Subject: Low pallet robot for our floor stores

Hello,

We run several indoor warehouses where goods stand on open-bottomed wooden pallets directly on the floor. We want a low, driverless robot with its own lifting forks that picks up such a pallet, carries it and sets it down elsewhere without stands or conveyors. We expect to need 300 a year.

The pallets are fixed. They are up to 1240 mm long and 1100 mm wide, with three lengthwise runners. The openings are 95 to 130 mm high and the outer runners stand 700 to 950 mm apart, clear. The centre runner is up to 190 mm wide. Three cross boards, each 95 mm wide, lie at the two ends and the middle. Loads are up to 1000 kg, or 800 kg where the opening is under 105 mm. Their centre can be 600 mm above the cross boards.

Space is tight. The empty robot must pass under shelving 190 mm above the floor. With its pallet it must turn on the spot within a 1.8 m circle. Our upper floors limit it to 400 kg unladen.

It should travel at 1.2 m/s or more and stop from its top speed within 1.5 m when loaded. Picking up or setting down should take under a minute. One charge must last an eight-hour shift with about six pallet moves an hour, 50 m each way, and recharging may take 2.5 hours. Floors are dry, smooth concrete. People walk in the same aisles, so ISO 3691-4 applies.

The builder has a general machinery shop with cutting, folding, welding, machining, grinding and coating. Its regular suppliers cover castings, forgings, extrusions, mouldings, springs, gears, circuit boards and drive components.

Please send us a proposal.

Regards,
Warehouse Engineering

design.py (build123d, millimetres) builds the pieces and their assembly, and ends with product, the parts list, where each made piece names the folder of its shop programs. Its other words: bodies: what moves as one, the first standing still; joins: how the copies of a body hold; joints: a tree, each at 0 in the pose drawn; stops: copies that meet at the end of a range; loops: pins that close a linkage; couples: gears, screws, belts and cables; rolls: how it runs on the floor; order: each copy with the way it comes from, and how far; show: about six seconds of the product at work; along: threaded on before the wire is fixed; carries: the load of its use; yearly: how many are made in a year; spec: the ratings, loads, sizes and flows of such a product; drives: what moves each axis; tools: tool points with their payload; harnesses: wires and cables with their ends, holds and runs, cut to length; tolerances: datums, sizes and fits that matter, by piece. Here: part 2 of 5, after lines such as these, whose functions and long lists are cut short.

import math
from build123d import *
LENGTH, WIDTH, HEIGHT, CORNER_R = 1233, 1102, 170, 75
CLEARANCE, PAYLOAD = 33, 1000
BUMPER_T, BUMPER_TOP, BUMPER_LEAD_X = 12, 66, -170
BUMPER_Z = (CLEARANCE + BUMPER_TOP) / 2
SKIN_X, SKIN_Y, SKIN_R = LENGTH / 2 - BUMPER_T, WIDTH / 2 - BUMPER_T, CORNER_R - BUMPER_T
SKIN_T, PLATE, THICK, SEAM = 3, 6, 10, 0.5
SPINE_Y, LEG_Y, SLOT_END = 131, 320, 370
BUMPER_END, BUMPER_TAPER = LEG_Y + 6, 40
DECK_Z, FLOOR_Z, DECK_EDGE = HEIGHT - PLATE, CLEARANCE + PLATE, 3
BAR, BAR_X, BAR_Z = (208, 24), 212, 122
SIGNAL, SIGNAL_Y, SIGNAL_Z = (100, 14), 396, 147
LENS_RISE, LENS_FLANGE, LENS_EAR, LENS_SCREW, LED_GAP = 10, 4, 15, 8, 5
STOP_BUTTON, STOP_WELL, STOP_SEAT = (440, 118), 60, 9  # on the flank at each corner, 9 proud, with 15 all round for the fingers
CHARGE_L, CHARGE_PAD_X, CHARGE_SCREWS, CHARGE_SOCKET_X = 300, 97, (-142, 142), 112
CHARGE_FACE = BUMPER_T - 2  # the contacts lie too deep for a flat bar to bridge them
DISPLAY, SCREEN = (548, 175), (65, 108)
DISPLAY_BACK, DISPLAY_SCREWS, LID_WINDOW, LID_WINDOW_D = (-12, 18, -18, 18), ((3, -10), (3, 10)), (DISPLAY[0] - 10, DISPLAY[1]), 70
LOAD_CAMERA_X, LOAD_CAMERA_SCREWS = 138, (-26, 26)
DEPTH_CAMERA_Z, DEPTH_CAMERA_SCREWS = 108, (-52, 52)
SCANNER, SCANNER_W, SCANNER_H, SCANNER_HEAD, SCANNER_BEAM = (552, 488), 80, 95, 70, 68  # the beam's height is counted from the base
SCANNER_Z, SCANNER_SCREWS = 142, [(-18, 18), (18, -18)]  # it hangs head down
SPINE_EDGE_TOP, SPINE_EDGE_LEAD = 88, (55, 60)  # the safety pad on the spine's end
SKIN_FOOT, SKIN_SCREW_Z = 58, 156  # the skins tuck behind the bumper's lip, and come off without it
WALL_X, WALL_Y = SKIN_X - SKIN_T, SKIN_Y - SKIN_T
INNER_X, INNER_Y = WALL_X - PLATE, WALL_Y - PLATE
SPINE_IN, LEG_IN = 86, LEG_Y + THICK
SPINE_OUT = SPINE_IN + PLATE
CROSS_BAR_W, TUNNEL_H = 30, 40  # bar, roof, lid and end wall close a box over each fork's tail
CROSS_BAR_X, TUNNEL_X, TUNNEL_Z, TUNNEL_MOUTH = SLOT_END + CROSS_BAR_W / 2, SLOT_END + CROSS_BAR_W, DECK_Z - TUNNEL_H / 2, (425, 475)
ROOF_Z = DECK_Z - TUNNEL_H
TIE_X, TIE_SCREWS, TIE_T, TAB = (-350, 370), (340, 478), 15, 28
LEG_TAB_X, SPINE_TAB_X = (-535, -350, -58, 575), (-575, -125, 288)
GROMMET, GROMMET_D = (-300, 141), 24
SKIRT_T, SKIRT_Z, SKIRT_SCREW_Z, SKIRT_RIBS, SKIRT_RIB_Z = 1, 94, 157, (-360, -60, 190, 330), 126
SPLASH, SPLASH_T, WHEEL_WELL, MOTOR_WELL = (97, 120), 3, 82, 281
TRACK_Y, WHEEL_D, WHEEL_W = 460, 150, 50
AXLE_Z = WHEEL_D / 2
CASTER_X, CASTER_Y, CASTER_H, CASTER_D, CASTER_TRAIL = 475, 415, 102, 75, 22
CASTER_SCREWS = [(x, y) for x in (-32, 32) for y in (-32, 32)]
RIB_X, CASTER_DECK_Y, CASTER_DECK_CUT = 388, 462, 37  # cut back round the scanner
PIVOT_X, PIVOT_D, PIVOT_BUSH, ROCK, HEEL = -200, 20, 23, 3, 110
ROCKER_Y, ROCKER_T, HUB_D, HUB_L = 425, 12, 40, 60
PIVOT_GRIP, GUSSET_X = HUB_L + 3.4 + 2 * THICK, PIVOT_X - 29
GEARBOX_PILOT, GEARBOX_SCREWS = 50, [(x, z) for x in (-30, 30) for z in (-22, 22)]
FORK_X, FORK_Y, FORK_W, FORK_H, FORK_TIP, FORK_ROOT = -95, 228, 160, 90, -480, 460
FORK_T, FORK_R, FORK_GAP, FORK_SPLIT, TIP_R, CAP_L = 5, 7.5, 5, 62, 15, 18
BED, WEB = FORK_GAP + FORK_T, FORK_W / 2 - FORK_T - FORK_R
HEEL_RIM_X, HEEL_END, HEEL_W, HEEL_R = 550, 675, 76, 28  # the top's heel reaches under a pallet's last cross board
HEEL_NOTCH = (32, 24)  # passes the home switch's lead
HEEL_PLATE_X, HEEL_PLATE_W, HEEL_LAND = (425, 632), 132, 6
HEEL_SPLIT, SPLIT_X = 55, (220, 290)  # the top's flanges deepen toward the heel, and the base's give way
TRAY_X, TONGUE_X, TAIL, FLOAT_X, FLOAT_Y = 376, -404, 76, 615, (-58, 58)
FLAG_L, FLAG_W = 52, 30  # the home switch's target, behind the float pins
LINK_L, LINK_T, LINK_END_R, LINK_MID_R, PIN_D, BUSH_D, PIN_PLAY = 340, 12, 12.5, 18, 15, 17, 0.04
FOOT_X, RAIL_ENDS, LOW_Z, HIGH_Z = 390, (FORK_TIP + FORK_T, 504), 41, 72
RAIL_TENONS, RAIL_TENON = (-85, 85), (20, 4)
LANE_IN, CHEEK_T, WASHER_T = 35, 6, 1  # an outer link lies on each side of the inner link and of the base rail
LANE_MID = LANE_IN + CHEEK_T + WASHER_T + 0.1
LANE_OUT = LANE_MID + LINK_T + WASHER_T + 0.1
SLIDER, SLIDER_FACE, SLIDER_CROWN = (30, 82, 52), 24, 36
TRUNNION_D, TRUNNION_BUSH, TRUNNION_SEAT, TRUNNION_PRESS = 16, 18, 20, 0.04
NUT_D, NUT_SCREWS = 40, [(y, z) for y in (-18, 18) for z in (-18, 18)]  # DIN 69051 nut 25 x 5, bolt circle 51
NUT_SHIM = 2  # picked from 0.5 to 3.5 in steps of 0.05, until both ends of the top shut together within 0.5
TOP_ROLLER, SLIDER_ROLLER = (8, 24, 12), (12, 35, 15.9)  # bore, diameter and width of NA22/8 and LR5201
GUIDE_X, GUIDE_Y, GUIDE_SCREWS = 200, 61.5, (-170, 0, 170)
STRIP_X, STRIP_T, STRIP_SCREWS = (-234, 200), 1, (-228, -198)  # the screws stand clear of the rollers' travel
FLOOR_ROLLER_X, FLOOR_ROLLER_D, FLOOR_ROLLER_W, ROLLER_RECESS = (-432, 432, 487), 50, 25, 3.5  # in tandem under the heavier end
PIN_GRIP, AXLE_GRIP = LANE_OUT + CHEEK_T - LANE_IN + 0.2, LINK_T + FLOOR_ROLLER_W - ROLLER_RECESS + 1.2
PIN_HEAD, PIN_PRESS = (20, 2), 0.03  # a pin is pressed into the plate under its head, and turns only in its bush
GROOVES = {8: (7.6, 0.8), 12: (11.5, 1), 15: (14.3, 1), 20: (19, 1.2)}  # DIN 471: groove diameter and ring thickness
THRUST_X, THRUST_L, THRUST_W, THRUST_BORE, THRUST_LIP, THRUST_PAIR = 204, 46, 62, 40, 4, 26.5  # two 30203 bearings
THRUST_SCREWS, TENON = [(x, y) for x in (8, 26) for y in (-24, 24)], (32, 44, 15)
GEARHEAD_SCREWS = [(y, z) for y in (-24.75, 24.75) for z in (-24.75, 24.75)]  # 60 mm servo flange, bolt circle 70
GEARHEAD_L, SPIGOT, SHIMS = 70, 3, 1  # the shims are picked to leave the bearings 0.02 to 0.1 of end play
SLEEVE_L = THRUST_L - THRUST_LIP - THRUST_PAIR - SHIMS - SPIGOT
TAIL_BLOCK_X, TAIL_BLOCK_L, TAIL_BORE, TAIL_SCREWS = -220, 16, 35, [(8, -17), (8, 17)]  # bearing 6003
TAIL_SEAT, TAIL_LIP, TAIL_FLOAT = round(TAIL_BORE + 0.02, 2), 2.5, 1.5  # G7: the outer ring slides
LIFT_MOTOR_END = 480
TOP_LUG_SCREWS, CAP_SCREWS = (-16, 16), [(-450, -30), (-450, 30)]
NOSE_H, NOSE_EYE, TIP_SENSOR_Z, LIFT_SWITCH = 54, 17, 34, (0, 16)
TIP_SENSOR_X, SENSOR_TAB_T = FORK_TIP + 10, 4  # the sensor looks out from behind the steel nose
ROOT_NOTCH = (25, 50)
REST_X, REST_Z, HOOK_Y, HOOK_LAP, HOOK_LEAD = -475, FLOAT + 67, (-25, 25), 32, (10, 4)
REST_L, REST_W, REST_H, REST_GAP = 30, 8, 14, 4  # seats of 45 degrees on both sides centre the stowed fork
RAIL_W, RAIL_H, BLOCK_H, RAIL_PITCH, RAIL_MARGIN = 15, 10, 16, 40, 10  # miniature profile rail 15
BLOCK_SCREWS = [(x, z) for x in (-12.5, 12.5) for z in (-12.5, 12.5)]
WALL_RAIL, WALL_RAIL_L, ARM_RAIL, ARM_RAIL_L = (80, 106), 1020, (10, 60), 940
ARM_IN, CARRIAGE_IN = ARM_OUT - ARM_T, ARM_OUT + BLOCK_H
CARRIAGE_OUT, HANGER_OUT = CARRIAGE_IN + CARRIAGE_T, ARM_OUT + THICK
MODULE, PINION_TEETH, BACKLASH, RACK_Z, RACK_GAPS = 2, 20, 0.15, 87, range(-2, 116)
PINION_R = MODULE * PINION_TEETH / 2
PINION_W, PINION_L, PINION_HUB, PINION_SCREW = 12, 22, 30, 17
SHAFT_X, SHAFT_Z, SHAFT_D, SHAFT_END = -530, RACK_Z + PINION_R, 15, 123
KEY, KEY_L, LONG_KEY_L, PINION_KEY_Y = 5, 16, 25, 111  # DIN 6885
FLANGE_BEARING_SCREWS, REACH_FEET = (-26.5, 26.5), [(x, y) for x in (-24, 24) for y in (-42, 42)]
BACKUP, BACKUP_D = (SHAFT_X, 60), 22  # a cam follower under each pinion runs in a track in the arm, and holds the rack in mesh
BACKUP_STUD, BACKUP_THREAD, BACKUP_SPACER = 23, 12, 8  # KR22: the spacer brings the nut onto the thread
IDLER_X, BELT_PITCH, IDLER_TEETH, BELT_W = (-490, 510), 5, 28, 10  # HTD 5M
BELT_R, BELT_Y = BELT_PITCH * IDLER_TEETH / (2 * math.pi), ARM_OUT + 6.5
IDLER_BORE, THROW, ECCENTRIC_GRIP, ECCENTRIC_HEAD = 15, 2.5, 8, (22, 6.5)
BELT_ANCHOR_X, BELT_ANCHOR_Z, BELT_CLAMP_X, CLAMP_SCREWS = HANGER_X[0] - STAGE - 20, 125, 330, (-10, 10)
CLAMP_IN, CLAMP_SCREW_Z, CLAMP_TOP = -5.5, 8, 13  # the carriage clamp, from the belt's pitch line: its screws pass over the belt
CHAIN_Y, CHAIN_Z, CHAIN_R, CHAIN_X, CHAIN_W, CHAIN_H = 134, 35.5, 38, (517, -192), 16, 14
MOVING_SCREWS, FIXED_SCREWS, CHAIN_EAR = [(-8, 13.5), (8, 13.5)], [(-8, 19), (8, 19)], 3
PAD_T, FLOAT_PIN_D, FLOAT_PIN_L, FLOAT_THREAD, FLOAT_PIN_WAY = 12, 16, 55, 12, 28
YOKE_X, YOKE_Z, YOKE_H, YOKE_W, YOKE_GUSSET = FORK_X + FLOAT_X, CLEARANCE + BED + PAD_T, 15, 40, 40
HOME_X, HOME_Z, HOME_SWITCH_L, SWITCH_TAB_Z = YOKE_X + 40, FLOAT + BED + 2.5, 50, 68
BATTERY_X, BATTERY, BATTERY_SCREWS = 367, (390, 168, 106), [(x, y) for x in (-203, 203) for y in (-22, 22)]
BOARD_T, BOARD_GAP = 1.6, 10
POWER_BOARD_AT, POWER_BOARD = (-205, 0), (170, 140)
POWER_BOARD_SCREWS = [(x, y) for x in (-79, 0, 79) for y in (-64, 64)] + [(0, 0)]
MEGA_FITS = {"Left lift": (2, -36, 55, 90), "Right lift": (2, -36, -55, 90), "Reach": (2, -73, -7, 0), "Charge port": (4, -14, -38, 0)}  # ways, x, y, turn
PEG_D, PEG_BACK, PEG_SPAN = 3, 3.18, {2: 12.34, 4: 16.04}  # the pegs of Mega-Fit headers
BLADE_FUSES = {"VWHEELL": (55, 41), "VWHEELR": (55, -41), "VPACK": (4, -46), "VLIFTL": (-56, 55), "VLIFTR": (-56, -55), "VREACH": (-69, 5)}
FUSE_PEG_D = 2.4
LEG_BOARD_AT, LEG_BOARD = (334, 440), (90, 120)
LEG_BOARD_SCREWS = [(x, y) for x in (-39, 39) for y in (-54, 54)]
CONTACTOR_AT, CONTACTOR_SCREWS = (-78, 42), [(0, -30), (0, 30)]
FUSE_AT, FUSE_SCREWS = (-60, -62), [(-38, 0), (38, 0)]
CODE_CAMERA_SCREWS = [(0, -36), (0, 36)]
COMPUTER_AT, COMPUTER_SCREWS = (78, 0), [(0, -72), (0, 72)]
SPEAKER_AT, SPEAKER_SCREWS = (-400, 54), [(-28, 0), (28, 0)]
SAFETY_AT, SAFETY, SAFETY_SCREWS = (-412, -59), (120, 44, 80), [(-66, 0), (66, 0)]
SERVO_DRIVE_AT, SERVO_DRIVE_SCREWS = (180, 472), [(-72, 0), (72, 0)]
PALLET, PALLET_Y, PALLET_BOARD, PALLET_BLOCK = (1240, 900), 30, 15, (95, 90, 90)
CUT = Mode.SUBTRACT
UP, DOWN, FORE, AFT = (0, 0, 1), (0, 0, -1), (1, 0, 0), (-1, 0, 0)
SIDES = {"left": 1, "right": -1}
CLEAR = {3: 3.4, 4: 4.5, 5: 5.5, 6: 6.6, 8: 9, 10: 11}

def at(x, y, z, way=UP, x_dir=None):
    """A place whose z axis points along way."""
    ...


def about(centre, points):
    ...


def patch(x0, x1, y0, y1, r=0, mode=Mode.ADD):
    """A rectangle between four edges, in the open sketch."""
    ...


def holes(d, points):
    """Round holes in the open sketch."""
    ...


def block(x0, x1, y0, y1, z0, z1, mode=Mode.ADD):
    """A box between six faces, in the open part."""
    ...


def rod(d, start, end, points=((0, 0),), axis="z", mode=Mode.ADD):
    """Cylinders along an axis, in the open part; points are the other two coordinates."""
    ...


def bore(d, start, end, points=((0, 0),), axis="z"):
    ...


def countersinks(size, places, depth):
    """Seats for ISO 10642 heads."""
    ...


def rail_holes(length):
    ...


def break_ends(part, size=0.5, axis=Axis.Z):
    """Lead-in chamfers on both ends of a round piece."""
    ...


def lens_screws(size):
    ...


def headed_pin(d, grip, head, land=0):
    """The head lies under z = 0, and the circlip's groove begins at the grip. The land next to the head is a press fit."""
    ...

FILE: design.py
def make_pinion():
    base, root, tip = PINION_R * math.cos(math.radians(20)), PINION_R - 1.25 * MODULE, PINION_R + MODULE

    def involute(r):
        angle = math.acos(min(base / r, 1))
        return math.tan(angle) - angle

    def flank(r, side):
        angle = (math.pi * MODULE / 2 - BACKLASH) / (2 * PINION_R) + involute(PINION_R) - involute(r)
        return r * math.cos(angle), side * r * math.sin(angle)

    with BuildSketch() as tooth:
        with BuildLine():
            for side in (1, -1):
                Spline(*[flank(base + (tip - base) * k / 5, side) for k in range(6)])
            ThreePointArc(flank(tip, 1), (tip, 0), flank(tip, -1))
            Polyline(flank(base, 1), flank(root - 1, 1), flank(root - 1, -1), flank(base, -1))
        make_face()
    with BuildPart() as pinion:
        with BuildSketch():
            Circle(root)
            with PolarLocations(0, PINION_TEETH):
                add(tooth.sketch)
        extrude(amount=PINION_W, dir=UP)
        rod(PINION_HUB, PINION_W, PINION_L)
        bore(SHAFT_D, 0, PINION_L)
        block(0, SHAFT_D / 2 + 2.3, -KEY / 2, KEY / 2, 0, PINION_L, CUT)
        bore(5, -PINION_HUB, 0, [(0, PINION_SCREW)], "x")
    return pinion.part


# ---------------------------------------------------------------- Forks


def channel(web, rim):
    """The section of a fork's channel, from the outside of its web to its rims."""
    way = 1 if rim > web else -1
    with BuildSketch(Plane.YZ) as section:
        patch(-FORK_W / 2, FORK_W / 2, web, rim + way * 20, FORK_R + FORK_T)
        patch(FORK_T - FORK_W / 2, FORK_W / 2 - FORK_T, web + way * FORK_T, rim + way * 20, FORK_R, CUT)
        patch(-FORK_W, FORK_W, rim, rim + way * 30, mode=CUT)
    return section.sketch


def beyond_split(z):
    """Seen from the side: what lies between the height z and the line on which the two channels' rims meet."""
    with BuildSketch(Plane.XZ) as side:
        Polygon((-LENGTH, z), (-LENGTH, FORK_SPLIT), (SPLIT_X[0], FORK_SPLIT), (SPLIT_X[1], HEEL_SPLIT), (LENGTH, HEEL_SPLIT), (LENGTH, z), align=None)
    return side.sketch


def heel_plan(start, end, width, land=0):
    """The heel is flat where it passes over the carriage's yoke, and narrows to go between the float pins."""
    with BuildSketch() as plan:
        patch(start, HEEL_RIM_X - land, -width / 2, width / 2)
        patch(start, end, land - HEEL_W / 2, HEEL_W / 2 - land, 8)
        fillet([v for v in plan.vertices().group_by(Axis.X)[1] if abs(v.Y) < HEEL_W / 2 + 1], HEEL_R)
    return plan.sketch


def base_plan():
    """The flat web of the fork's base, with its tongue and tail."""
    with BuildSketch() as plan:
        patch(-TRAY_X, TRAY_X, -WEB, WEB)
        patch(TONGUE_X, FLOAT_X, -LANE_MID - LINK_T, LANE_MID + LINK_T)
        patch(FLOAT_X - 22, FLOAT_X + 22, -TAIL, TAIL, 6)
        patch(FLOAT_X, FLOAT_X + FLAG_L, -FLAG_W / 2, FLAG_W / 2, 4)
        holes(FLOAT_THREAD + 2, [(FLOAT_X, y) for y in FLOAT_Y])
    return plan.sketch


GUIDE_HOLES = [(x, s * GUIDE_Y) for x in GUIDE_SCREWS for s in (1, -1)]
STRIP_HOLES = [(x, s * (LANE_MID + LINK_T / 2)) for x in STRIP_SCREWS for s in (1, -1)]
BLOCK_HOLES = about((THRUST_X, 0), THRUST_SCREWS) + about((TAIL_BLOCK_X, 0), TAIL_SCREWS)
TOP_LUG_HOLES = [(e * FOOT_X + x, s * (LANE_OUT + LINK_T / 2)) for e in (1, -1) for s in (1, -1) for x in TOP_LUG_SCREWS]
LIFT_SWITCH_HOLES = about(LIFT_SWITCH, [(-7, 0), (7, 0)])


def make_fork_base():
    section, above, plan = channel(FORK_GAP, FORK_SPLIT), beyond_split(FORK_H), base_plan()
    with BuildPart() as base:
        extrude(section, TRAY_X, both=True)
        extrude(above, FORK_W, both=True, mode=CUT)
        extrude(Pos(0, 0, FORK_GAP) * plan, FORK_T, UP)
        with BuildSketch():  # mortises for the thrust block and the rails
            patch(THRUST_X + TENON[0] - 0.15, THRUST_X + TENON[1] + 0.15, -TENON[2] - 0.15, TENON[2] + 0.15, 2.5)
            with Locations(*[(x, s * (LANE_MID + LINK_T / 2)) for x in RAIL_TENONS for s in (1, -1)]):
                Rectangle(RAIL_TENON[0] + 0.1, LINK_T + 0.2)
        extrude(amount=BED, mode=CUT)
        countersinks(5, [at(x, y, FORK_GAP, DOWN) for x, y in GUIDE_HOLES], FORK_T)
        countersinks(6, [at(x, y, FORK_GAP, DOWN) for x, y in BLOCK_HOLES], FORK_T)
        bore(3, FORK_GAP, BED, LIFT_SWITCH_HOLES)
    return base.part


def make_fork_top():
    """With its cap it bears all three cross boards of the pallet. Its heel stows under the cross box, and works over the deck."""
    section, below, heel = channel(FORK_H, HEEL_SPLIT), beyond_split(0), heel_plan(FORK_ROOT, HEEL_END, 2 * WEB)
    with BuildPart() as top:
        extrude(Pos(FORK_TIP + CAP_L, 0, 0) * section, HEEL_RIM_X - FORK_TIP - CAP_L, FORE)
        extrude(below, FORK_W, both=True, mode=CUT)
        extrude(Pos(0, 0, FORK_H) * heel, FORK_T, DOWN)
        countersinks(5, [(x, y, FORK_H) for x, y in TOP_LUG_HOLES + CAP_SCREWS], FORK_T)
        countersinks(4, [(x, y, FORK_H) for x, y in STRIP_HOLES], FORK_T)
        bore(7, FORK_H - FORK_T, FORK_H, [(310, y) for y in (-15, 0, 15)])
        with BuildSketch(Plane.XY.offset(FORK_H)):
            with Locations((FORK_ROOT, 0)):
                RectangleRounded(2 * ROOT_NOTCH[0], ROOT_NOTCH[1], 12)
            with Locations((HEEL_END, 0)):
                RectangleRounded(2 * HEEL_NOTCH[0], HEEL_NOTCH[1], 8)
        extrude(amount=-FORK_T, mode=CUT)
    return top.part


def make_heel_plate():
    """Doubles the heel where the top's flanges end. A 4 mm MIG weld runs all round it, and fills the groove to each bend."""
    plan = heel_plan(*HEEL_PLATE_X, HEEL_PLATE_W, HEEL_LAND)
    with BuildPart() as plate:
        extrude(plan, FORK_T, UP)
    return plate.part


def make_fork_cap():
    with BuildPart() as cap:
        with BuildSketch(Plane.XY.offset(FORK_SPLIT)) as plan:
            patch(FORK_TIP, FORK_TIP + CAP_L - 0.3, -FORK_W / 2, FORK_W / 2)
            fillet(plan.vertices().group_by(Axis.X)[0], TIP_R)
        extrude(amount=FORK_H - FORK_SPLIT)
        block(FORK_TIP + 10, -440, -42, 42, FORK_SPLIT, FORK_H - FORK_T)
        fillet([e for e in cap.edges().filter_by(Axis.Z) if abs(e.center().Y) < 43], 5.5)
        bore(5, FORK_H - 18, FORK_H, CAP_SCREWS)
    return cap.part


def make_fork_nose():
    """A steel bow, welded to both rails and both sides of the base. Its front lies on z = 0."""
    depth = -TRAY_X - FORK_TIP
    with BuildPart() as nose:
        with BuildSketch(Plane.YZ):
            patch(-FORK_W / 2, FORK_W / 2, 0, 2 * depth, TIP_R)
            patch(FORK_T - FORK_W / 2, FORK_W / 2 - FORK_T, FORK_T, 2 * depth, TIP_R - FORK_T, CUT)
            patch(-FORK_W, FORK_W, depth, 3 * depth, mode=CUT)
        extrude(amount=NOSE_H / 2, both=True)
        bore(NOSE_EYE, 0, FORK_T)
    return nose.part


def make_sensor_tab():
    with BuildPart() as tab:
        with BuildSketch():
            Rectangle(2 * LANE_MID, 24)
            holes(12.4, [(0, 0)])
        extrude(amount=SENSOR_TAB_T)
    return tab.part


def make_wear_strip():
    """The top rollers' track: hardened strip, bedded in epoxy on the top's bare underside."""
    with BuildPart() as strip:
        with BuildSketch():
            patch(*STRIP_X, -LINK_T / 2, LINK_T / 2, 2)
            holes(CLEAR[4], [(x, 0) for x in STRIP_SCREWS])
        extrude(amount=STRIP_T)
    return strip.part


def make_base_rail():
    tip, root = [[(end, BED), (end, 40), (e * (FOOT_X + 12), 56), (e * (FOOT_X - 14), 56), (e * THRUST_X, 24)] for e, end in zip((-1, 1), RAIL_ENDS)]
    with BuildPart() as rail:
        with BuildSketch():
            Polygon(*root, *tip[::-1], align=None)
            for x in RAIL_TENONS:  # they set both rails' pins in line
                patch(x - RAIL_TENON[0] / 2, x + RAIL_TENON[0] / 2, BED - RAIL_TENON[1], BED)
            holes(BUSH_D, [(-FOOT_X, LOW_Z), (FOOT_X, LOW_Z)])
            holes(PIN_D, [(x, FLOOR_ROLLER_D / 2) for x in FLOOR_ROLLER_X])
        extrude(amount=LINK_T, dir=UP)
    return rail.part

def make_top_lug():
    rise = FORK_H - FORK_T - HIGH_Z
    with BuildPart() as lug:
        with BuildSketch():
            patch(-24, 24, -LINK_END_R, rise)
            holes(PIN_D, [(0, 0)])
        extrude(amount=LINK_T)
        bore(5, rise - 13, rise, [(x, LINK_T / 2) for x in TOP_LUG_SCREWS], "y")
    return lug.part


def make_tail_pad():
    with BuildPart() as pad:
        with BuildSketch():
            RectangleRounded(YOKE_W, 2 * TAIL - 4, 4)
            holes(FLOAT_THREAD, [(0, y) for y in FLOAT_Y])
        extrude(amount=PAD_T)
    return pad.part


def make_guide_bar():
    with BuildPart() as bar:
        block(-GUIDE_X, GUIDE_X, -LINK_T / 2, LINK_T / 2, 0, LOW_Z - SLIDER_ROLLER[1] / 2 - BED)
        bore(5, 0, 8, [(x, 0) for x in GUIDE_SCREWS])
    return bar.part


def link(bores, thickness):
    """A scissor link, deepest at its middle pin; bores from its foot to its head."""
    lean = math.asin((LINK_MID_R - LINK_END_R) / (LINK_L / 2))
    x, y = LINK_L / 2 + LINK_END_R * math.sin(lean), LINK_END_R * math.cos(lean)
    with BuildPart() as part:
        with BuildSketch():
            with BuildLine():
                for e in (1, -1):
                    Polyline((e * x, e * y), (0, e * LINK_MID_R), (-e * x, e * y))
                    ThreePointArc((e * x, -y), (e * (LINK_L / 2 + LINK_END_R), 0), (e * x, y))
            make_face()
            for k, d in enumerate(bores):
                holes(d, [((k - 1) * LINK_L / 2, 0)])
        extrude(amount=thickness, dir=UP)
    return part.part


def make_inner_link():
    return link((TRUNNION_BUSH, BUSH_D, BUSH_D), LINK_T)


def make_outer_link():
    return link((PIN_D, PIN_D, TOP_ROLLER[0]), CHEEK_T)


def make_link_pin():
    return headed_pin(PIN_D, PIN_GRIP, PIN_HEAD, CHEEK_T)


def make_roller_pin():
    return headed_pin(TOP_ROLLER[0], PIN_GRIP, (12, PIN_HEAD[1]), CHEEK_T)


def make_roller_axle():
    return headed_pin(PIN_D, AXLE_GRIP, PIN_HEAD, LINK_T)


def make_tip_axle():
    return headed_pin(PIN_D, AXLE_GRIP, PIN_HEAD)


TRUNNION_L = LANE_MID + LINK_T + 0.6 - SLIDER[1] / 2
TRUNNION_GRIP = TRUNNION_L + SLIDER_ROLLER[2] + 0.1


def make_trunnion():
    """Pressed into the slider up to z = 0. It carries the inner link, and beyond it the roller."""
    seat, (groove, ring) = SLIDER_ROLLER[0] - PIN_PLAY / 2, GROOVES[SLIDER_ROLLER[0]]
    with BuildPart() as pin:
        rod(TRUNNION_D + TRUNNION_PRESS, -TRUNNION_SEAT, 0)
        rod(TRUNNION_D - PIN_PLAY, 0, TRUNNION_L)
        rod(seat, TRUNNION_L, TRUNNION_GRIP)
        rod(groove, TRUNNION_GRIP, TRUNNION_GRIP + ring + 0.1)
        rod(seat, TRUNNION_GRIP + ring + 0.1, TRUNNION_GRIP + ring + 2)
        break_ends(pin)
    return pin.part


def make_nut_shim():
    """Half of the shim between a ball nut's flange and its slider; it is changed from the side."""
    with BuildPart() as shim:
        with BuildSketch():
            Circle(32)
            patch(8, 40, -25, 25, mode=Mode.INTERSECT)
            holes(NUT_D + 0.3, [(0, 0)])
            holes(6.4, NUT_SCREWS[2:])
        extrude(amount=NUT_SHIM)
    return shim.part


def make_lift_slider():
    """Its bore lies along z, and its trunnions along x."""
    length, width, height = SLIDER
    with BuildPart() as slider:
        with BuildSketch() as face:  # its shoulders slope to pass under the closed links
            half = [(SLIDER_CROWN / 2, -height / 2), (width / 2, -SLIDER_FACE / 2), (width / 2, SLIDER_FACE / 2), (SLIDER_CROWN / 2, height / 2)]
            Polygon(*half, *[(-x, -y) for x, y in half], align=None)
            fillet(face.vertices(), 2)
            holes(NUT_D, [(0, 0)])
        extrude(amount=length / 2, both=True)
        bore(6, -length / 2, -2, NUT_SCREWS)
        bore(TRUNNION_D, -width, width, axis="x")
    return slider.part


def make_thrust_block():
    """Its bore lies along z, and its foot toward -y."""
    foot = BED - LOW_Z
    with BuildPart() as housing:
        block(-THRUST_W / 2, THRUST_W / 2, foot, THRUST_W / 2, 0, THRUST_L)
        with BuildSketch(Plane.XZ.offset(-foot)):
            patch(-TENON[2], TENON[2], TENON[0], TENON[1], 3)  # takes the thrust into the base
        extrude(amount=4)
        bore(THRUST_BORE - 6, 0, THRUST_L)
        bore(THRUST_BORE, THRUST_LIP, THRUST_L)
        bore(5, THRUST_L - 11, THRUST_L, GEARHEAD_SCREWS)
        bore(6, foot, foot + 13, [(y, x) for x, y in THRUST_SCREWS], "y")
    return housing.part


def make_thrust_sleeve():
    with BuildPart() as sleeve:
        rod(THRUST_BORE - 0.1, 0, SLEEVE_L)
        bore(THRUST_BORE - 6, 0, SLEEVE_L)
        break_ends(sleeve, 0.3)
    return sleeve.part


def make_tail_block():
    foot = BED - LOW_Z
    with BuildPart() as housing:
        with BuildSketch() as face:
            patch(-25, 25, foot, 25)
            fillet(face.vertices().group_by(Axis.Y)[-1], 12)
            holes(TAIL_BORE - 5, [(0, 0)])
        extrude(amount=TAIL_BLOCK_L)
        bore(TAIL_SEAT, TAIL_LIP, TAIL_BLOCK_L)
        bore(6, foot, foot + 13, [(y, x) for x, y in TAIL_SCREWS], "y")
    return housing.part


# ---------------------------------------------------------------- Boards


def board(size, screws):
    with BuildPart() as part:
        with BuildSketch():
            Rectangle(*size)
            holes(3.2, screws)
        extrude(amount=BOARD_T)
    return part.part


def light_board_size(size):
    return size[0] + 2 * LENS_EAR, size[1] + 10


def make_power_board():
    with BuildPart() as part:
        add(board(POWER_BOARD, POWER_BOARD_SCREWS))
        for ways, x, y, turn in MEGA_FITS.values():
            with Locations(Pos(x, y) * Rot(Z=turn) * Pos(0, -PEG_BACK)), GridLocations(PEG_SPAN[ways], 0, 2, 1):
                Hole(PEG_D / 2)
        bore(FUSE_PEG_D, 0, BOARD_T, BLADE_FUSES.values())
    return part.part


def make_leg_board():
    return board(LEG_BOARD, LEG_BOARD_SCREWS)


def make_bar_board():
    return board(light_board_size(BAR), lens_screws(BAR))


def make_signal_board():
    return board(light_board_size(SIGNAL), lens_screws(SIGNAL))


# ---------------------------------------------------------------- Standard parts


def hex_socket(size, top, depth):
    with BuildSketch(Plane.XY.offset(top)) as socket:
        RegularPolygon(size / 2, 6, major_radius=False)
    extrude(socket.sketch, -depth, mode=CUT)


def make_cap_screw(d, length):
    head, key = {3: (5.5, 2.5), 4: (7, 3), 5: (8.5, 4), 6: (10, 5), 8: (13, 6)}[d]
    with BuildPart() as screw:
        rod(d, -length, 0)
        rod(head, 0, d)
        hex_socket(key, d, 0.55 * d)
    return screw.part


def make_flush_screw(d, length):
    with BuildPart() as screw:
        rod(d, -length, 0)
        Cone(d / 2, 1.12 * d, 0.62 * d, align=(Align.CENTER, Align.CENTER, Align.MAX))
        hex_socket({3: 2, 4: 2.5, 5: 3, 6: 4}[d], 0, 0.44 * d)
    return screw.part


def make_button_screw(d, length):
    with BuildPart() as screw:
        rod(1.9 * d, 0, 0.55 * d)
        fillet(screw.edges().sort_by(Axis.Z)[-1], 0.45 * d)
        rod(d, -length, 0)
        hex_socket({3: 2, 4: 2.5, 5: 3}[d], 0.55 * d, 0.35 * d)
    return screw.part


def make_set_screw(d, length):
    with BuildPart() as screw:
        rod(d, -length, 0)
        hex_socket(d / 2, 0, d / 2)
    return screw.part


def make_shoulder_screw(d, length, thread, reach, head):
    """ISO 7379. The shoulder stands on z = 0."""
    with BuildPart() as screw:
        rod(thread, -reach, 0)
        rod(d - 0.04, 0, length)
        rod(head[0], length, length + head[1])
        hex_socket(d / 2, length + head[1], 0.6 * head[1])
    return screw.part


def make_ring(inside, outside, length):
    """A spacer, washer, plain bush or bearing ring."""
    with BuildPart() as ring:
        rod(outside, 0, length)
        bore(inside, 0, length)
    return ring.part


def make_flanged_bush(inside, outside, length, flange):
    wall = (outside - inside) / 2
    with BuildPart() as bush:
        rod(flange, 0, wall)
        rod(outside, wall - length, 0)
        bore(inside, -length, wall)
    return bush.part


def make_circlip(d):
    groove, thickness = GROOVES[d]
    ear, gap, eye = (5, 1.5, 1.7) if d > 10 else (3.4, 0.8, 1.2)
    with BuildPart() as ring:
        with BuildSketch():
            with Locations((0, 0.4)):
                Circle(groove / 2 + 0.12 * d)
            patch(-ear, ear, -groove / 2 - 2.8, 0, 1.5)
            holes(groove, [(0, 0)])
            patch(-gap, gap, -d, 0, mode=CUT)
            holes(eye, [(e * (ear + gap) / 2, -groove / 2 - 1) for e in (1, -1)])
        extrude(amount=thickness)
    return ring.part


def make_key(width, height, length):
    with BuildPart() as key:
        with BuildSketch():
            SlotOverall(length, width)
        extrude(amount=height)
    return key.part


def keyway(place, width, length):
    with BuildSketch(Plane(place)) as slot:
        SlotOverall(length, width)
    extrude(slot.sketch, width, mode=CUT)


def make_nut(d, flats, height=3):
    with BuildPart() as nut:
        with BuildSketch():
            RegularPolygon(flats / 2, 6, major_radius=False)
            holes(d, [(0, 0)])
        extrude(amount=height)
    return nut.part


def make_dowel(d, length):
    with BuildPart() as dowel:
        rod(d, 0, length)
        break_ends(dowel)
    return dowel.part


def make_shaft_nut():
    with BuildPart() as nut:
        rod(28, 0, 5)
        bore(17, 0, 5)
        with PolarLocations(14, 4):
            Box(4, 4, 12, mode=CUT)
    return nut.part


def make_grommet():
    with BuildPart() as grommet:
        rod(GROMMET_D, 0, PLATE)
        rod(GROMMET_D + 5, -2, 0)
        rod(GROMMET_D + 5, PLATE, PLATE + 2)
        bore(GROMMET_D - 5, -2, PLATE + 2)
    return grommet.part


def make_buffer():
    with BuildPart() as buffer:
        rod(14, 0, 15)
        rod(4, -10, 0)
    return buffer.part


def make_tie_mount():
    with BuildPart() as mount:
        block(-6, 6, -6, 6, 0, 1.2)
        block(-4, 4, -3, 3, 1.2, 4)
        block(-2, 2, -3, 3, 1.2, 2.8, CUT)
    return mount.part


# ---------------------------------------------------------------- Bought drive units


def servo_case(frame, start, end, centre=(0, 0)):
    """A square servo along x: flange, stator with relieved corners, brake and encoder cap."""
    length = end - start
    for a, b, size, corner in ((0, 0.06, frame, 3), (0.06, 0.55, frame - 1, 11), (0.55, 0.78, frame, 7), (0.78, 1, frame - 2, 5)):
        with BuildSketch(Plane.YZ.offset(start + a * length)) as section:
            with Locations(centre):
                Rectangle(size, size)
            chamfer(section.vertices(), corner)
        extrude(section.sketch, (b - a) * length, FORE)


def make_wheel_gearbox():
    """Its face lies on z = 0, and the motor's axis runs along x, 40 behind it."""
    with BuildPart() as case:
        block(-40, 40, -40, 40, -80, 0)
        chamfer(case.edges().filter_by(Axis.Z), 5)
        rod(70, 40, 85, [(0, -40)], "x")
        block(85, 95, -40, 40, -80, 0)
        rod(GEARBOX_PILOT, 0, 10)
        bore(25.1, -40, 10)
        bore(8, -14, 0, GEARBOX_SCREWS)
    return case.part


def make_wheel_motor():
    with BuildPart() as motor:
        servo_case(80, 95, 255, (0, -40))
    return motor.part


WHEEL_SEAT = TRACK_Y - ROCKER_Y + ROCKER_T / 2  # from the gearbox's face to the wheel's middle


def make_wheel_shaft():
    with BuildPart() as shaft:
        rod(25, -40, WHEEL_SEAT + 14.5)
        rod(32, 10.5, WHEEL_SEAT - 19)
        keyway(at(8.5, 0, WHEEL_SEAT - 2, FORE, UP), 8, 25)
        bore(8, WHEEL_SEAT - 4, WHEEL_SEAT + 15)
    return shaft.part


def make_wheel_centre():
    with BuildPart() as centre:
        rod(WHEEL_D - 24, -WHEEL_W / 2, WHEEL_W / 2)
        bore(WHEEL_D - 38, -WHEEL_W / 2, -6)
        bore(WHEEL_D - 38, 6, WHEEL_W / 2)
        rod(46, -19, 15)
        bore(25, -19, 15)
        block(0, 15.8, -4, 4, -19, 15, CUT)
        with PolarLocations(40, 6):
            Hole(10)
    return centre.part


def make_wheel_tyre():
    with BuildPart() as tyre:
        rod(WHEEL_D, -WHEEL_W / 2, WHEEL_W / 2)
        fillet(tyre.edges().filter_by(GeomType.CIRCLE), 4)
        bore(WHEEL_D - 24, -WHEEL_W, WHEEL_W)
    return tyre.part


def make_caster_plate():
    with BuildPart() as plate:
        with BuildSketch(Plane.XY.offset(CASTER_H)):
            RectangleRounded(84, 84, 10)
            holes(8, CASTER_SCREWS)
        extrude(amount=-10)
        rod(76, CASTER_H - 16, CASTER_H - 10)
        bore(30.1, CASTER_H - 16, CASTER_H - 4)
    return plate.part


def make_caster_fork():
    crown = CASTER_D + 3
    with BuildPart() as fork:
        with BuildSketch(Plane.XZ):
            Polygon((-CASTER_TRAIL - 14, 24), (-CASTER_TRAIL + 12, 24), (28, crown + 2), (-CASTER_TRAIL - 14, crown + 2), align=None)
        extrude(amount=8, both=True)
        rod(76, crown, CASTER_H - 16)
        rod(30, crown, CASTER_H - 5)
        bore(15.1, -8, 8, [(-CASTER_TRAIL, CASTER_D / 2)], "y")
    return fork.part


def make_caster_wheels():
    with BuildPart() as wheels:
        for s in (1, -1):
            rod(CASTER_D, s * 8.3, s * 33)
        fillet(wheels.edges().filter_by(GeomType.CIRCLE), 3)
        rod(15, -34, 34)
    return wheels.part


def make_reach_gearbox():
    floor = FLOOR_Z - SHAFT_Z
    with BuildPart() as case:
        block(-35, 35, -32, 32, floor, 35)
        chamfer(case.edges().filter_by(Axis.Y).group_by(Axis.Z)[-1], 12)
        block(-35, 35, -50, 50, floor, floor + 6)
        bore(CLEAR[6], floor, floor + 6, REACH_FEET)
        bore(30.1, -32, 32, axis="y")
        bore(55, -8.05, 8.05, axis="y")
    return case.part


def make_reach_motor():
    with BuildPart() as motor:
        servo_case(60, 35, 185)
    return motor.part


def make_reach_output():
    with BuildPart() as output:
        rod(30, -34, 34)
        rod(54, -8, 8)  # the crown wheel
        bore(SHAFT_D, -34, 34)
        block(0, SHAFT_D / 2 + 2.3, -KEY / 2, KEY / 2, -34, 34, CUT)
    return output.part


def make_flange_bearing():
    with BuildPart() as housing:
        with BuildSketch():
            SlotOverall(67, 16)
            holes(7, [(x, 0) for x in FLANGE_BEARING_SCREWS])
        extrude(amount=6.5)
        rod(40, 0, 13)
        bore(23.1, 0, 13)
        bore(28.1, 3.45, 10.55)
    return housing.part


def make_flange_bearing_ring():
    with BuildPart() as ring:
        rod(23, 0, 21)
        rod(28, 3, 10)
        bore(SHAFT_D, 0, 21)
        bore(4, 0, 12, [(0, 17)], "y")
    return ring.part


def make_backup_stud():
    """Its collar bears on z = 0."""
    with BuildPart() as stud:
        rod(10, -BACKUP_STUD, 13)
        rod(17, 0, 2)
        rod(17, 11, 13)
        hex_socket(5, 13, 4)
    return stud.part


def make_backup_roller():
    with BuildPart() as roller:
        rod(BACKUP_D, 0.6, 12.6)
        bore(10.05, 0, 13)
        bore(17.2, 0, 2.05)
        bore(17.2, 10.95, 13)
    return roller.part


def make_rail(length):
    with BuildPart() as rail:
        block(-length / 2, length / 2, -RAIL_W / 2, RAIL_W / 2, 0, RAIL_H)
        for s in (1, -1):
            block(-length / 2, length / 2, s * 6, s * 8, 5.5, 8, CUT)
        bore(3.5, 0, RAIL_H, rail_holes(length))
        bore(6, RAIL_H - 4.5, RAIL_H, rail_holes(length))
    return rail.part


def make_rail_block():
    with BuildPart() as slide:
        block(-29.4, 29.4, -16, 16, 4, BLOCK_H)
        block(-30, 30, -7.55, 7.55, 0, RAIL_H + 0.05, CUT)
        for s in (1, -1):
            block(-29.4, 29.4, s * 6.05, s * 8, 5.55, 7.95)
        bore(3, BLOCK_H - 5, BLOCK_H, BLOCK_SCREWS)
    return slide.part


def make_idler():
    with BuildPart() as idler:
        with BuildSketch():
            Circle(BELT_R - 0.6)
            with PolarLocations(BELT_R - 1.2, IDLER_TEETH):
                Circle(1.6, mode=CUT)
        extrude(amount=5.2, both=True)
        for s in (1, -1):
            rod(48, s * 5.2, s * 6)
        rod(18, -6.4, 0)
        bore(24, 1.4, 6)
        bore(IDLER_BORE, -7, 6)
    return idler.part


def make_belt():
    centres = IDLER_X[1] - IDLER_X[0]
    land, tip = BELT_R - 0.6, BELT_R - 2.7
    teeth = [(k * BELT_PITCH + x, y) for k in range(-96, 97) for x, y in ((-1.5, land), (-0.9, tip), (0.9, tip), (1.5, land))]
    with BuildPart() as belt:
        with BuildSketch():
            SlotCenterToCenter(centres, 2 * BELT_R + 2)
            SlotCenterToCenter(centres, 2 * land, mode=CUT)
            with PolarLocations(0, 2):
                Polygon(*teeth, (teeth[-1][0], BELT_R), (teeth[0][0], BELT_R), align=None)
        extrude(amount=BELT_W / 2, both=True)
    return belt.part


def belt_jaws(back):
    """Jaws that take the belt from the side: its pitch line is z = 0 and its teeth point away from back."""
    block(-20, 20, -6, BELT_W / 2, -2.7 * back, 0.8 * back, CUT)


def make_carriage_clamp():
    with BuildPart() as clamp:
        block(-20, 20, CLAMP_IN, CARRIAGE_IN - BELT_Y, -4, CLAMP_TOP)
        belt_jaws(-1)
        bore(4, CLAMP_IN, CARRIAGE_IN - BELT_Y, [(x, CLAMP_SCREW_Z) for x in CLAMP_SCREWS], "y")
    return clamp.part


FRAME_CLAMP_H = BELT_ANCHOR_Z - ARM_RAIL[1] - BELT_R


def make_frame_clamp():
    with BuildPart() as clamp:
        block(-20, 20, -5.5, 8.5, -5.5, FRAME_CLAMP_H)
        belt_jaws(1)
        bore(4, FRAME_CLAMP_H - 10, FRAME_CLAMP_H, [(x, 0) for x in CLAMP_SCREWS])
    return clamp.part


def chain_bracket(face, screws):
    """An end of the chain, with an ear that lies against a face at that y."""
    with BuildPart() as bracket:
        block(-14, 14, -CHAIN_W / 2, CHAIN_W / 2, -CHAIN_H / 2, CHAIN_H / 2)
        block(-14, 14, 0, face + CHAIN_EAR, 0, CHAIN_H / 2)
        block(-14, 14, face, face + CHAIN_EAR, 0, screws[0][1] + 5.5)
        bore(10, -14, 14, axis="x")
        countersinks(4, [at(x, face + CHAIN_EAR, z, (0, 1, 0)) for x, z in screws], CHAIN_EAR)
    return bracket.part


def make_chain_bracket():
    return chain_bracket(CARRIAGE_OUT - CHAIN_Y, MOVING_SCREWS)


def make_fixed_chain_bracket():
    return chain_bracket(0, FIXED_SCREWS)


CHAIN_BEND_X = CHAIN_X[0] + 20


def make_energy_chain():
    """As it lies with the fork stowed; the middle of its bend is the origin."""
    fixed, moving = CHAIN_X[1] + 14 - CHAIN_BEND_X, CHAIN_X[0] + 14 - CHAIN_BEND_X
    with BuildPart() as chain:
        for height, width, mode in ((CHAIN_H, CHAIN_W, Mode.ADD), (10.4, CHAIN_W - 5, CUT)):
            with BuildSketch(Plane.XZ):
                Circle(CHAIN_R + height / 2)
                Circle(CHAIN_R - height / 2, mode=CUT)
                patch(-LENGTH, 0, -HEIGHT, HEIGHT, mode=CUT)
                for end, z in ((fixed, CHAIN_R), (moving, -CHAIN_R)):
                    patch(end, 0, z - height / 2, z + height / 2)
            extrude(amount=width / 2, both=True, mode=mode)
        with Locations(*[(x, 0, CHAIN_R) for x in range(-10, fixed + 10, -20)]):  # open between the links' crossbars
            Box(11, CHAIN_W - 5, 20, mode=CUT)
    return chain.part


SCREW_SHOULDER = THRUST_X + THRUST_LIP
GEARHEAD_X = THRUST_X + THRUST_L
SCREW_KEY_X = GEARHEAD_X + 13


def make_ball_screw():
    with BuildPart() as screw:
        rod(25, TAIL_BLOCK_X + 14, SCREW_SHOULDER, axis="x")
        break_ends(screw, 1.2, Axis.X)
        rod(17, TAIL_BLOCK_X + 2, GEARHEAD_X - 6, axis="x")
        rod(14, GEARHEAD_X - 6, GEARHEAD_X + 27, axis="x")
        break_ends(screw, 0.5, Axis.X)
        keyway(Pos(SCREW_KEY_X, 0, 4), KEY, LONG_KEY_L)
    return screw.part


def make_ball_nut():
    with BuildPart() as nut:
        with BuildSketch():
            Circle(31)
            Rectangle(62, 48, mode=Mode.INTERSECT)
            holes(CLEAR[6], NUT_SCREWS + [(-25.5, 0), (25.5, 0)])
        extrude(amount=-10)
        rod(NUT_D - 0.02, -32, 30)
        bore(25.2, -32, 30)
    return nut.part


def make_lift_gearhead():
    with BuildPart() as case:
        block(0, 8, -30, 30, -30, 30)
        block(GEARHEAD_L - 8, GEARHEAD_L, -30, 30, -30, 30)
        rod(56, 0, GEARHEAD_L, axis="x")
        rod(THRUST_BORE - 0.02, -SPIGOT, 0, axis="x")
        bore(25.1, -SPIGOT, 32, axis="x")
        bore(41, 29.95, 38.05, axis="x")
        bore(CLEAR[5], 0, GEARHEAD_L, GEARHEAD_SCREWS, "x")
    return case.part


def make_lift_motor():
    with BuildPart() as motor:
        servo_case(60, GEARHEAD_L, LIFT_MOTOR_END - GEARHEAD_X)
        with BuildSketch(Plane.YZ), GridLocations(60, 60, 2, 2):  # fluted corners let a driver reach the gearhead's bolts
            RectangleRounded(21, 21, 5)
        extrude(amount=LIFT_MOTOR_END - GEARHEAD_X, mode=CUT)
    return motor.part


def make_lift_output():
    with BuildPart() as output:
        rod(25, -3, 32, axis="x")
        rod(40, 30, 38, axis="x")  # the planet carrier
        bore(14, -3, 28, axis="x")
        block(-3, 28, -KEY / 2, KEY / 2, 0, 9.3, CUT)
    return output.part


def make_track_roller(inside, outside, width):
    with BuildPart() as roller:
        rod(outside, 0.1, width - 0.1)
        break_ends(roller, 0.3)
        rod(inside + 4, 0, width)  # the inner ring
        bore(inside, 0, width)
    return roller.part


def make_floor_roller():
    with BuildPart() as roller:
        rod(FLOOR_ROLLER_D, 0, FLOOR_ROLLER_W)
        fillet(roller.edges().filter_by(GeomType.CIRCLE), 2)
        rod(22, -0.8, 0)
        bore(PIN_D, -1, FLOOR_ROLLER_W)
        bore(30, FLOOR_ROLLER_W - ROLLER_RECESS, FLOOR_ROLLER_W)
    return roller.part


# ---------------------------------------------------------------- Bought electrics


def feet(length, width, screws, size=4):
    """A unit's mounting flange, 4 thick."""
    block(-length / 2, length / 2, -width / 2, width / 2, 0, 4)
    bore(CLEAR[size], 0, 4, screws)


def make_battery():
    length, width, height = BATTERY
    with BuildPart() as pack:
        block(-length / 2, length / 2, -width / 2, width / 2, 0, height)
        chamfer(pack.edges().filter_by(Axis.X), 6)
        feet(length + 32, 70, BATTERY_SCREWS, 6)
        for e in (1, -1):  # two handles, folded flat
            with BuildSketch(Plane.XY.offset(height + 2)):
                patch(e * 110, e * 160, -58, 58, 14)
                patch(e * 118, e * 170, -50, 50, 6, CUT)
            extrude(amount=6)
            for s in (1, -1):
                block(e * 146, e * 162, s * 42, s * 62, height, height + 10)
    return pack.part


def make_contactor():
    with BuildPart() as contactor:
        rod(44, 0, 52)
        feet(20, 72, CONTACTOR_SCREWS)
        rod(5, 52, 62, [(-11, 0), (11, 0)])
    return contactor.part


def make_main_fuse():
    with BuildPart() as holder:
        block(-30, 30, -12, 12, 0, 22)
        feet(88, 24, FUSE_SCREWS)
        block(-7, 7, -6, 6, 22, 28)
        rod(5, 22, 32, [(-18, 0), (18, 0)])
    return holder.part


def make_computer():
    with BuildPart() as computer:
        block(-42, 42, -64, 64, 0, 36)
        for k in range(4):
            block(8 + 8 * k, 12 + 8 * k, -64, 64, 28, 36, CUT)
        feet(60, 156, COMPUTER_SCREWS)
    return computer.part


def make_safety_controller():
    length, width, height = SAFETY
    with BuildPart() as controller:
        block(-length / 2, length / 2, -width / 2, width / 2, 0, height)
        fillet(controller.edges().filter_by(Axis.Z), 3)
        feet(length + 24, 24, SAFETY_SCREWS)
    return controller.part


def make_servo_drive():
    with BuildPart() as drive:
        block(-65, 65, -38, 38, 0, 32)
        fillet(drive.edges().filter_by(Axis.Z), 3)
        feet(156, 76, SERVO_DRIVE_SCREWS)
    return drive.part


def make_code_camera():
    with BuildPart() as camera:
        rod(58, 0, 30)
        block(-20, 20, -20, 20, 30, 62)
        feet(24, 84, CODE_CAMERA_SCREWS)
        bore(48, 0, 22)
        rod(18, 10, 22)
    return camera.part


LOAD_CAMERA_H = 36


def make_load_camera():
    with BuildPart() as camera:
        block(-15, 15, -15, 15, 0, LOAD_CAMERA_H)
        feet(20, 64, [(-4, y) for y in LOAD_CAMERA_SCREWS])
        bore(16, LOAD_CAMERA_H - 2, LOAD_CAMERA_H)
    return camera.part


def make_depth_camera():
    with BuildPart() as camera:
        with BuildSketch():
            SlotOverall(124, 26)
        extrude(amount=24)
        bore(12, 0, 1, [(x, 0) for x in (-28, 0, 28)])
        bore(4, 0, 8, [(x, 0) for x in DEPTH_CAMERA_SCREWS])
    return camera.part


def make_scanner():
    """Its base lies on z = 0, and it looks out between x and y."""
    with BuildPart() as scanner:
        with BuildSketch(Plane.XY.rotated((0, 0, 45))) as plan:
            Circle(SCANNER_W / 2)
            patch(-SCANNER_W / 2, 0, -SCANNER_W / 2, SCANNER_W / 2)
            fillet(plan.vertices().group_by(Axis.X)[0], 5)
        extrude(amount=SCANNER_BEAM - 14)
        rod(SCANNER_HEAD - 6, SCANNER_BEAM - 14, SCANNER_BEAM + 14)  # the window
        rod(SCANNER_HEAD, SCANNER_BEAM + 14, SCANNER_H)
        fillet(scanner.edges().sort_by(Axis.Z)[-1], 4)
        bore(5, 0, 8, SCANNER_SCREWS)
    return scanner.part


def make_display():
    """Its back stands on the tunnel's roof, and its panel lies in the deck."""
    height = TUNNEL_H - PLATE + SEAM
    with BuildPart() as display:
        block(*DISPLAY_BACK, 0, height)
        with BuildSketch(Plane.XY.offset(height)):
            RectangleRounded(*SCREEN, 3)
        extrude(amount=PLATE - 3 * SEAM)
        bore(4, 0, 8, DISPLAY_SCREWS)
    return display.part


def make_speaker():
    with BuildPart() as speaker:
        rod(44, 0, 12)
        rod(30, 12, 22)
        feet(68, 14, SPEAKER_SCREWS)
        bore(38, 0, 5)
    return speaker.part


def make_antenna():
    """A flat aerial, which stands upright on a corner cover's flank between the side wall and the scanner."""
    with BuildPart() as antenna:
        block(-8, 8, -22, 22, 0, 1)
        block(-4, 4, -4, 4, 1, 4)
    return antenna.part


def make_push_button(d, head):
    with BuildPart() as button:
        rod(head, 0, 2)
        chamfer(button.edges().sort_by(Axis.Z)[-1], 1)
        rod(0.75 * d, 2, 2.3)
        rod(d, -22, 0)
    return button.part


def make_stop_body():
    with BuildPart() as body:
        rod(20, 0, 5)
        rod(16, -28, 0)
        bore(13.2, -2, 5)
    return body.part


def make_stop_head():
    with BuildPart() as head:
        rod(30, 13, 27)
        fillet(head.edges().sort_by(Axis.Z)[-1], 6)
        rod(13.1, 2, 13)
    return head.part


def make_barrel_sensor(d, length, bezel=0):
    with BuildPart() as sensor:
        rod(d, -length, 0)
        if bezel:
            rod(bezel, 0, 1.5)
    return sensor.part


def make_lift_switch():
    with BuildPart() as switch:
        block(-13, 24, -5, 5, 0, 6)
        bore(CLEAR[3], 0, 6, [(-7, 0), (7, 0)])
    return switch.part

def bumper(short):
    """A rubber safety edge; the charging contacts part the short length from the long one."""
    with BuildPart() as edge:
        with BuildSketch(Plane.XY.offset(CLEARANCE)):
            RectangleRounded(LENGTH, WIDTH, CORNER_R)
        extrude(amount=BUMPER_TOP - CLEARANCE)
        fillet(edge.edges().group_by(Axis.Z)[-1], 8)
        fillet(edge.edges().group_by(Axis.Z)[0], 4)
        with BuildSketch(Plane.XY.offset(SKIN_FOOT - SEAM)):
            RectangleRounded(2 * SKIN_X, 2 * SKIN_Y, SKIN_R)
        extrude(amount=HEIGHT, mode=CUT)
        with BuildSketch():
            RectangleRounded(2 * WALL_X, 2 * WALL_Y, SKIN_R - SKIN_T)
            patch(-LENGTH, 0, -BUMPER_END, BUMPER_END)
            with Locations((-SKIN_X, 0)):  # its ends run out toward the slots
                Polygon((0, -BUMPER_END), (0, BUMPER_END), *[(-2 * BUMPER_T, s * (BUMPER_END + 2 * BUMPER_TAPER)) for s in (1, -1)], align=None)
            if short:
                patch(-LENGTH, LENGTH, 0, WIDTH)
                patch(-CHARGE_L / 2 - SEAM, LENGTH, -WIDTH, 0)
            else:
                patch(-LENGTH, CHARGE_L / 2 + SEAM, -WIDTH, 0)
        extrude(amount=HEIGHT, mode=CUT)
    return edge.part


def make_long_bumper():
    return bumper(False)


def make_short_bumper():
    return bumper(True)


def make_spine_bumper():
    with BuildPart() as pad:
        block(-SPINE_OUT, SPINE_OUT, CLEARANCE, SPINE_EDGE_TOP, -BUMPER_T, 0)
        fillet(pad.edges().group_by(Axis.Z)[0], 4)
    return pad.part


def make_charge_block():
    half = (BUMPER_TOP - CLEARANCE) / 2
    with BuildPart() as insulator:
        block(-CHARGE_L / 2, CHARGE_L / 2, -half, half, 0, BUMPER_T)
        fillet(insulator.edges().filter_by(Axis.X).group_by(Axis.Z)[-1], 4)
        block(-CHARGE_L / 2, CHARGE_L / 2, -half, SKIN_FOOT - SEAM - BUMPER_Z, -SKIN_T, 0)
        block(CHARGE_SOCKET_X - 20, CHARGE_SOCKET_X + 20, -7, 7, -24, 0)
        for e in (1, -1):
            block(e * CHARGE_PAD_X - 37.5, e * CHARGE_PAD_X + 37.5, -11, 11, CHARGE_FACE - 3, BUMPER_T, CUT)
        bore(14, CHARGE_FACE - 3, BUMPER_T, [(-20, 0), (20, 0)])
        bore(CLEAR[4], -SKIN_T, BUMPER_T, [(x, 0) for x in CHARGE_SCREWS])
        bore(8, 4, BUMPER_T, [(x, 0) for x in CHARGE_SCREWS])
    return insulator.part


def make_charge_pad():
    with BuildPart() as pad:
        block(-37.5, 37.5, -11, 11, -3, 0)
    return pad.part


def make_pilot_contact():
    with BuildPart() as contact:
        rod(14, -3, 0)
        chamfer(contact.edges().sort_by(Axis.Z)[-1], 1)
    return contact.part


def make_pallet():
    length, width = PALLET
    low = (Align.CENTER, Align.CENTER, Align.MIN)
    along, across, high = PALLET_BLOCK
    with BuildPart() as pallet:
        with GridLocations(0, (width - across) / 2, 1, 3):
            Box(length, across, PALLET_BOARD, align=low)
        with Locations((0, 0, PALLET_BOARD)), GridLocations((length - along) / 2, (width - across) / 2, 3, 3):
            Box(*PALLET_BLOCK, align=low)
        with Locations((0, 0, PALLET_BOARD + high)), GridLocations((length - along) / 2, 0, 3, 1):
            Box(along, width, PALLET_BOARD, align=low)
        with Locations((0, 0, 2 * PALLET_BOARD + high)), GridLocations(0, (width - across) / 4, 1, 5):
            Box(length, across, PALLET_BOARD, align=low)
    return pallet.part


# ---------------------------------------------------------------- Places, in the order of assembly

# Screws in steel and aluminium go in with medium threadlocker, which is not listed as a join

PLACES, BODIES, JOINS = {}, {"frame": []}, []
JOINTS, STOPS, LOOPS, COUPLES, DRIVES, TOOLS, WHEELS = [], [], [], [], [], [], []
ORDER = []
UNITS = {side: {} for side in SIDES}  # the copies that later steps and the wiring refer to


def lane(s, y0, y1, x=0, z=0):
    """A plate drawn in x and z, standing between y0 and y1 on side s."""
    return at(x, y1 if s > 0 else -y0, z, (0, -1, 0))


def across(s, x0, x1):
    """A plate drawn in y and z, standing between x0 and x1 on side s."""
    return at(x0 if s > 0 else x1, 0, 0, (s, 0, 0), (0, s, 0))


def level(s, z0, z1, x=0):
    """A plate drawn in x and y, lying between z0 and z1 on side s."""
    return at(x, 0, z0 if s > 0 else z1, (0, 0, s))


def turned(s, x, y, z):
    return at(x, s * y, z, UP, (s, 0, 0))


def corner(e, s, z0, z1):
    """A plate drawn for the closed end's left corner, lying in the corner at end e on side s."""
    return turned(e, 0, 0, 0) * level(e * s, z0, z1)


def outward(s, x, y, z):
    return at(x, s * y, z, (0, s, 0), (-s, 0, 0))


def inward(s, x, y, z):
    return outward(-s, x, -y, z)


def place(piece, body, places):
    """Notes copies of a piece on a body, and gives their names."""
    known = PLACES.setdefault(piece, [])
    names = [f"{piece}-{len(known) + k + 1}" for k in range(len(places))]
    known.extend(places)
    BODIES.setdefault(body, []).extend(names)
    return names


def put(steps, names, way=None, travel=60):
    """One step of the order; way is a direction, or a list of straight moves."""
    move = {} if way is None else {"path": way} if isinstance(way, list) else {"from": way, "travel": travel}
    steps.append({"put": names, **move})
    return names


def fit(steps, piece, body, places, way=None, travel=60, **joins):
    """Places copies, puts them in one step, and joins each to the copies named."""
    names = put(steps, place(piece, body, places), way, travel)
    JOINS.extend([name, other, kind] for kind, others in joins.items() for other in others for name in names)
    return names


def fit_group(steps, name, inner, way, travel=60):
    steps.append({"group": name, "steps": inner})
    put(steps, ["@" + name], way, travel)


def joint(name, kind, on, moves, point, axis, span=None, **more):
    JOINTS.append({"name": name, "type": kind, "on": on, "moves": moves, "at": list(point), "axis": list(axis), **({"range": span} if span else {}), **more})


def both(**values):
    return {f"{side} {name}": value for side in SIDES for name, value in values.items()}


def stop_seat(e, s):
    return outward(s, e * STOP_BUTTON[0], INNER_Y - STOP_SEAT, STOP_BUTTON[1])


def weld_frame():
    """MIG welds, in a fixture. The whole frame is then stress-relieved at 600 C and laid on its back, and both rail seats are milled in one set-up.

    The rails' holes and the back-up rollers' are drilled from the seats' shoulders. Nothing is welded on after that.
    Seams that lie under a deck or a cover are welded in a V and dressed flush
    """
    def weld(piece, places, way, travel, *others):
        return fit(ORDER, piece, "frame", places, way, travel, weld=sum(others, []))

    floor = weld("Spine floor", [Pos(0, 0, CLEARANCE)], None, 0)
    walls = weld("Spine wall", [lane(s, SPINE_IN, SPINE_OUT) for s in (1, -1)], UP, 150, floor)
    weld("Spine end", [across(1, -SKIN_X, PLATE - SKIN_X)], AFT, 50, floor, walls)
    weld("Camera bridge", [Pos(LOAD_CAMERA_X, 0, HEIGHT - 2 - LOAD_CAMERA_H - PLATE)], UP, 60, walls)
    for (side, s), wall in zip(SIDES.items(), walls):
        out, wall = (0, s, 0), [wall]
        weld("Rail pad", [outward(s, WALL_RAIL[0], SPINE_OUT, WALL_RAIL[1])], out, 30, wall)
        weld("Skirt rib", [across(s, x - THICK / 2, x + THICK / 2) for x in SKIRT_RIBS], out, 30, wall)
        weld("Deck tab", [turned(s, x, SPINE_OUT + TAB / 2, DECK_Z - PLATE) for x in SPINE_TAB_X], UP, 30, wall)
        weld("Belt anchor", [turned(s, BELT_ANCHOR_X, 0, BELT_ANCHOR_Z)], UP, 60, wall)
        weld("Chain anchor", [turned(s, CHAIN_X[1], 0, CHAIN_Z + 2 * CHAIN_R + FIXED_SCREWS[0][1] - THICK / 2)], UP, 60, wall)
    end = weld("End wall", [across(1, INNER_X, WALL_X)], FORE, 50, floor, walls)
    for (side, s), wall in zip(SIDES.items(), walls):
        wall = [wall]
        weld("Rest arm", [across(s, REST_X - THICK / 2, REST_X + THICK / 2)], UP, 90, wall)
        bar = weld("Cross bar", [turned(s, CROSS_BAR_X, 0, TUNNEL_Z)], UP, 60, wall)
        leg = weld("Leg wall", [lane(s, LEG_Y, LEG_IN)], UP, 150, bar, end)
        roof = weld("Tunnel roof", [level(s, ROOF_Z, ROOF_Z + PLATE)], UP, 60, wall, leg, end, bar)
        weld("Tunnel lid", [level(s, DECK_Z - PLATE, DECK_Z)], UP, 30, wall, leg, end, bar)
        weld("Switch tab", [Pos(HOME_X, s * FORK_Y, SWITCH_TAB_Z)], DOWN, 60, end)
        hooks = weld("Fork hook", [lane(s, FORK_Y + y - 5, FORK_Y + y + 5) for y in HOOK_Y], DOWN, 120, end, roof)
        sole = weld("Leg floor", [level(s, CLEARANCE, FLOOR_Z)], DOWN, 30, leg, end)
        lugs = [lane(s, y, y + THICK, PIVOT_X, AXLE_Z) for y in (ROCKER_Y - PIVOT_GRIP / 2, ROCKER_Y + PIVOT_GRIP / 2 - THICK)]
        lugs = weld("Pivot lug", lugs, UP, 150, sole)
        rib = weld("Caster rib", [across(s, RIB_X, RIB_X + THICK)], UP, 150, sole, leg)
        deck = weld("Caster deck", [level(s, CASTER_H, CASTER_H + THICK)], UP, 100, rib, leg, end)
        tip = weld("Leg sill", [across(s, -WALL_X, -INNER_X)], UP, 150, sole, leg)
        weld("Leg end", [across(s, -WALL_X, -INNER_X)], UP, 150, leg)
        flank = weld("Side wall", [lane(s, INNER_Y, WALL_Y)], UP, 150, sole)
        for piece, lug, beside in zip(("Inner gusset", "Outer gusset"), lugs, (leg, flank)):
            weld(piece, [across(s, GUSSET_X, GUSSET_X + THICK)], UP, 150, sole, [lug], beside)
        for e, beside in ((1, end), (-1, tip)):
            weld("Corner fender", [corner(e, s, FLOOR_Z, BUMPER_TOP)], [(e * 40, s * 40, 0)], 0, sole, flank, beside)
        weld("Stop bracket", [stop_seat(e, s) * Pos(0, 0, -2) for e in (1, -1)], UP, 100, flank)
        weld("Scanner tab", [corner(e, s, SCANNER_Z - PLATE, SCANNER_Z) for e in (1, -1)], UP, 60, flank)
        for x, y, beside in ((WHEEL_WELL, INNER_Y - SPLASH[0], flank), (-WHEEL_WELL - SPLASH_T, INNER_Y - SPLASH[0], flank), (MOTOR_WELL, LEG_IN, leg)):
            weld("Splash plate", [across(s, x, x + SPLASH_T) * Pos(y, FLOOR_Z)], UP, 150, sole, beside)
        weld("Deck tie", [level(s, DECK_Z - TIE_T, DECK_Z, TIE_X[1])], UP, 30, leg, flank)
        weld("Deck bracket", [level(s, DECK_Z - PLATE, DECK_Z, TIE_X[0])], UP, 30, flank)
        weld("Deck tab", [turned(s, x, LEG_IN + TAB / 2, DECK_Z - PLATE) for x in LEG_TAB_X], UP, 30, leg)
        weld("Rest block", [at(REST_X, s * LEG_Y, REST_Z + REST_W, DOWN, (s, 0, 0))], DOWN, 100, leg)
        UNITS[side].update(wall=wall, flank=flank, sole=sole, deck=deck, hooks=hooks, roof=roof)
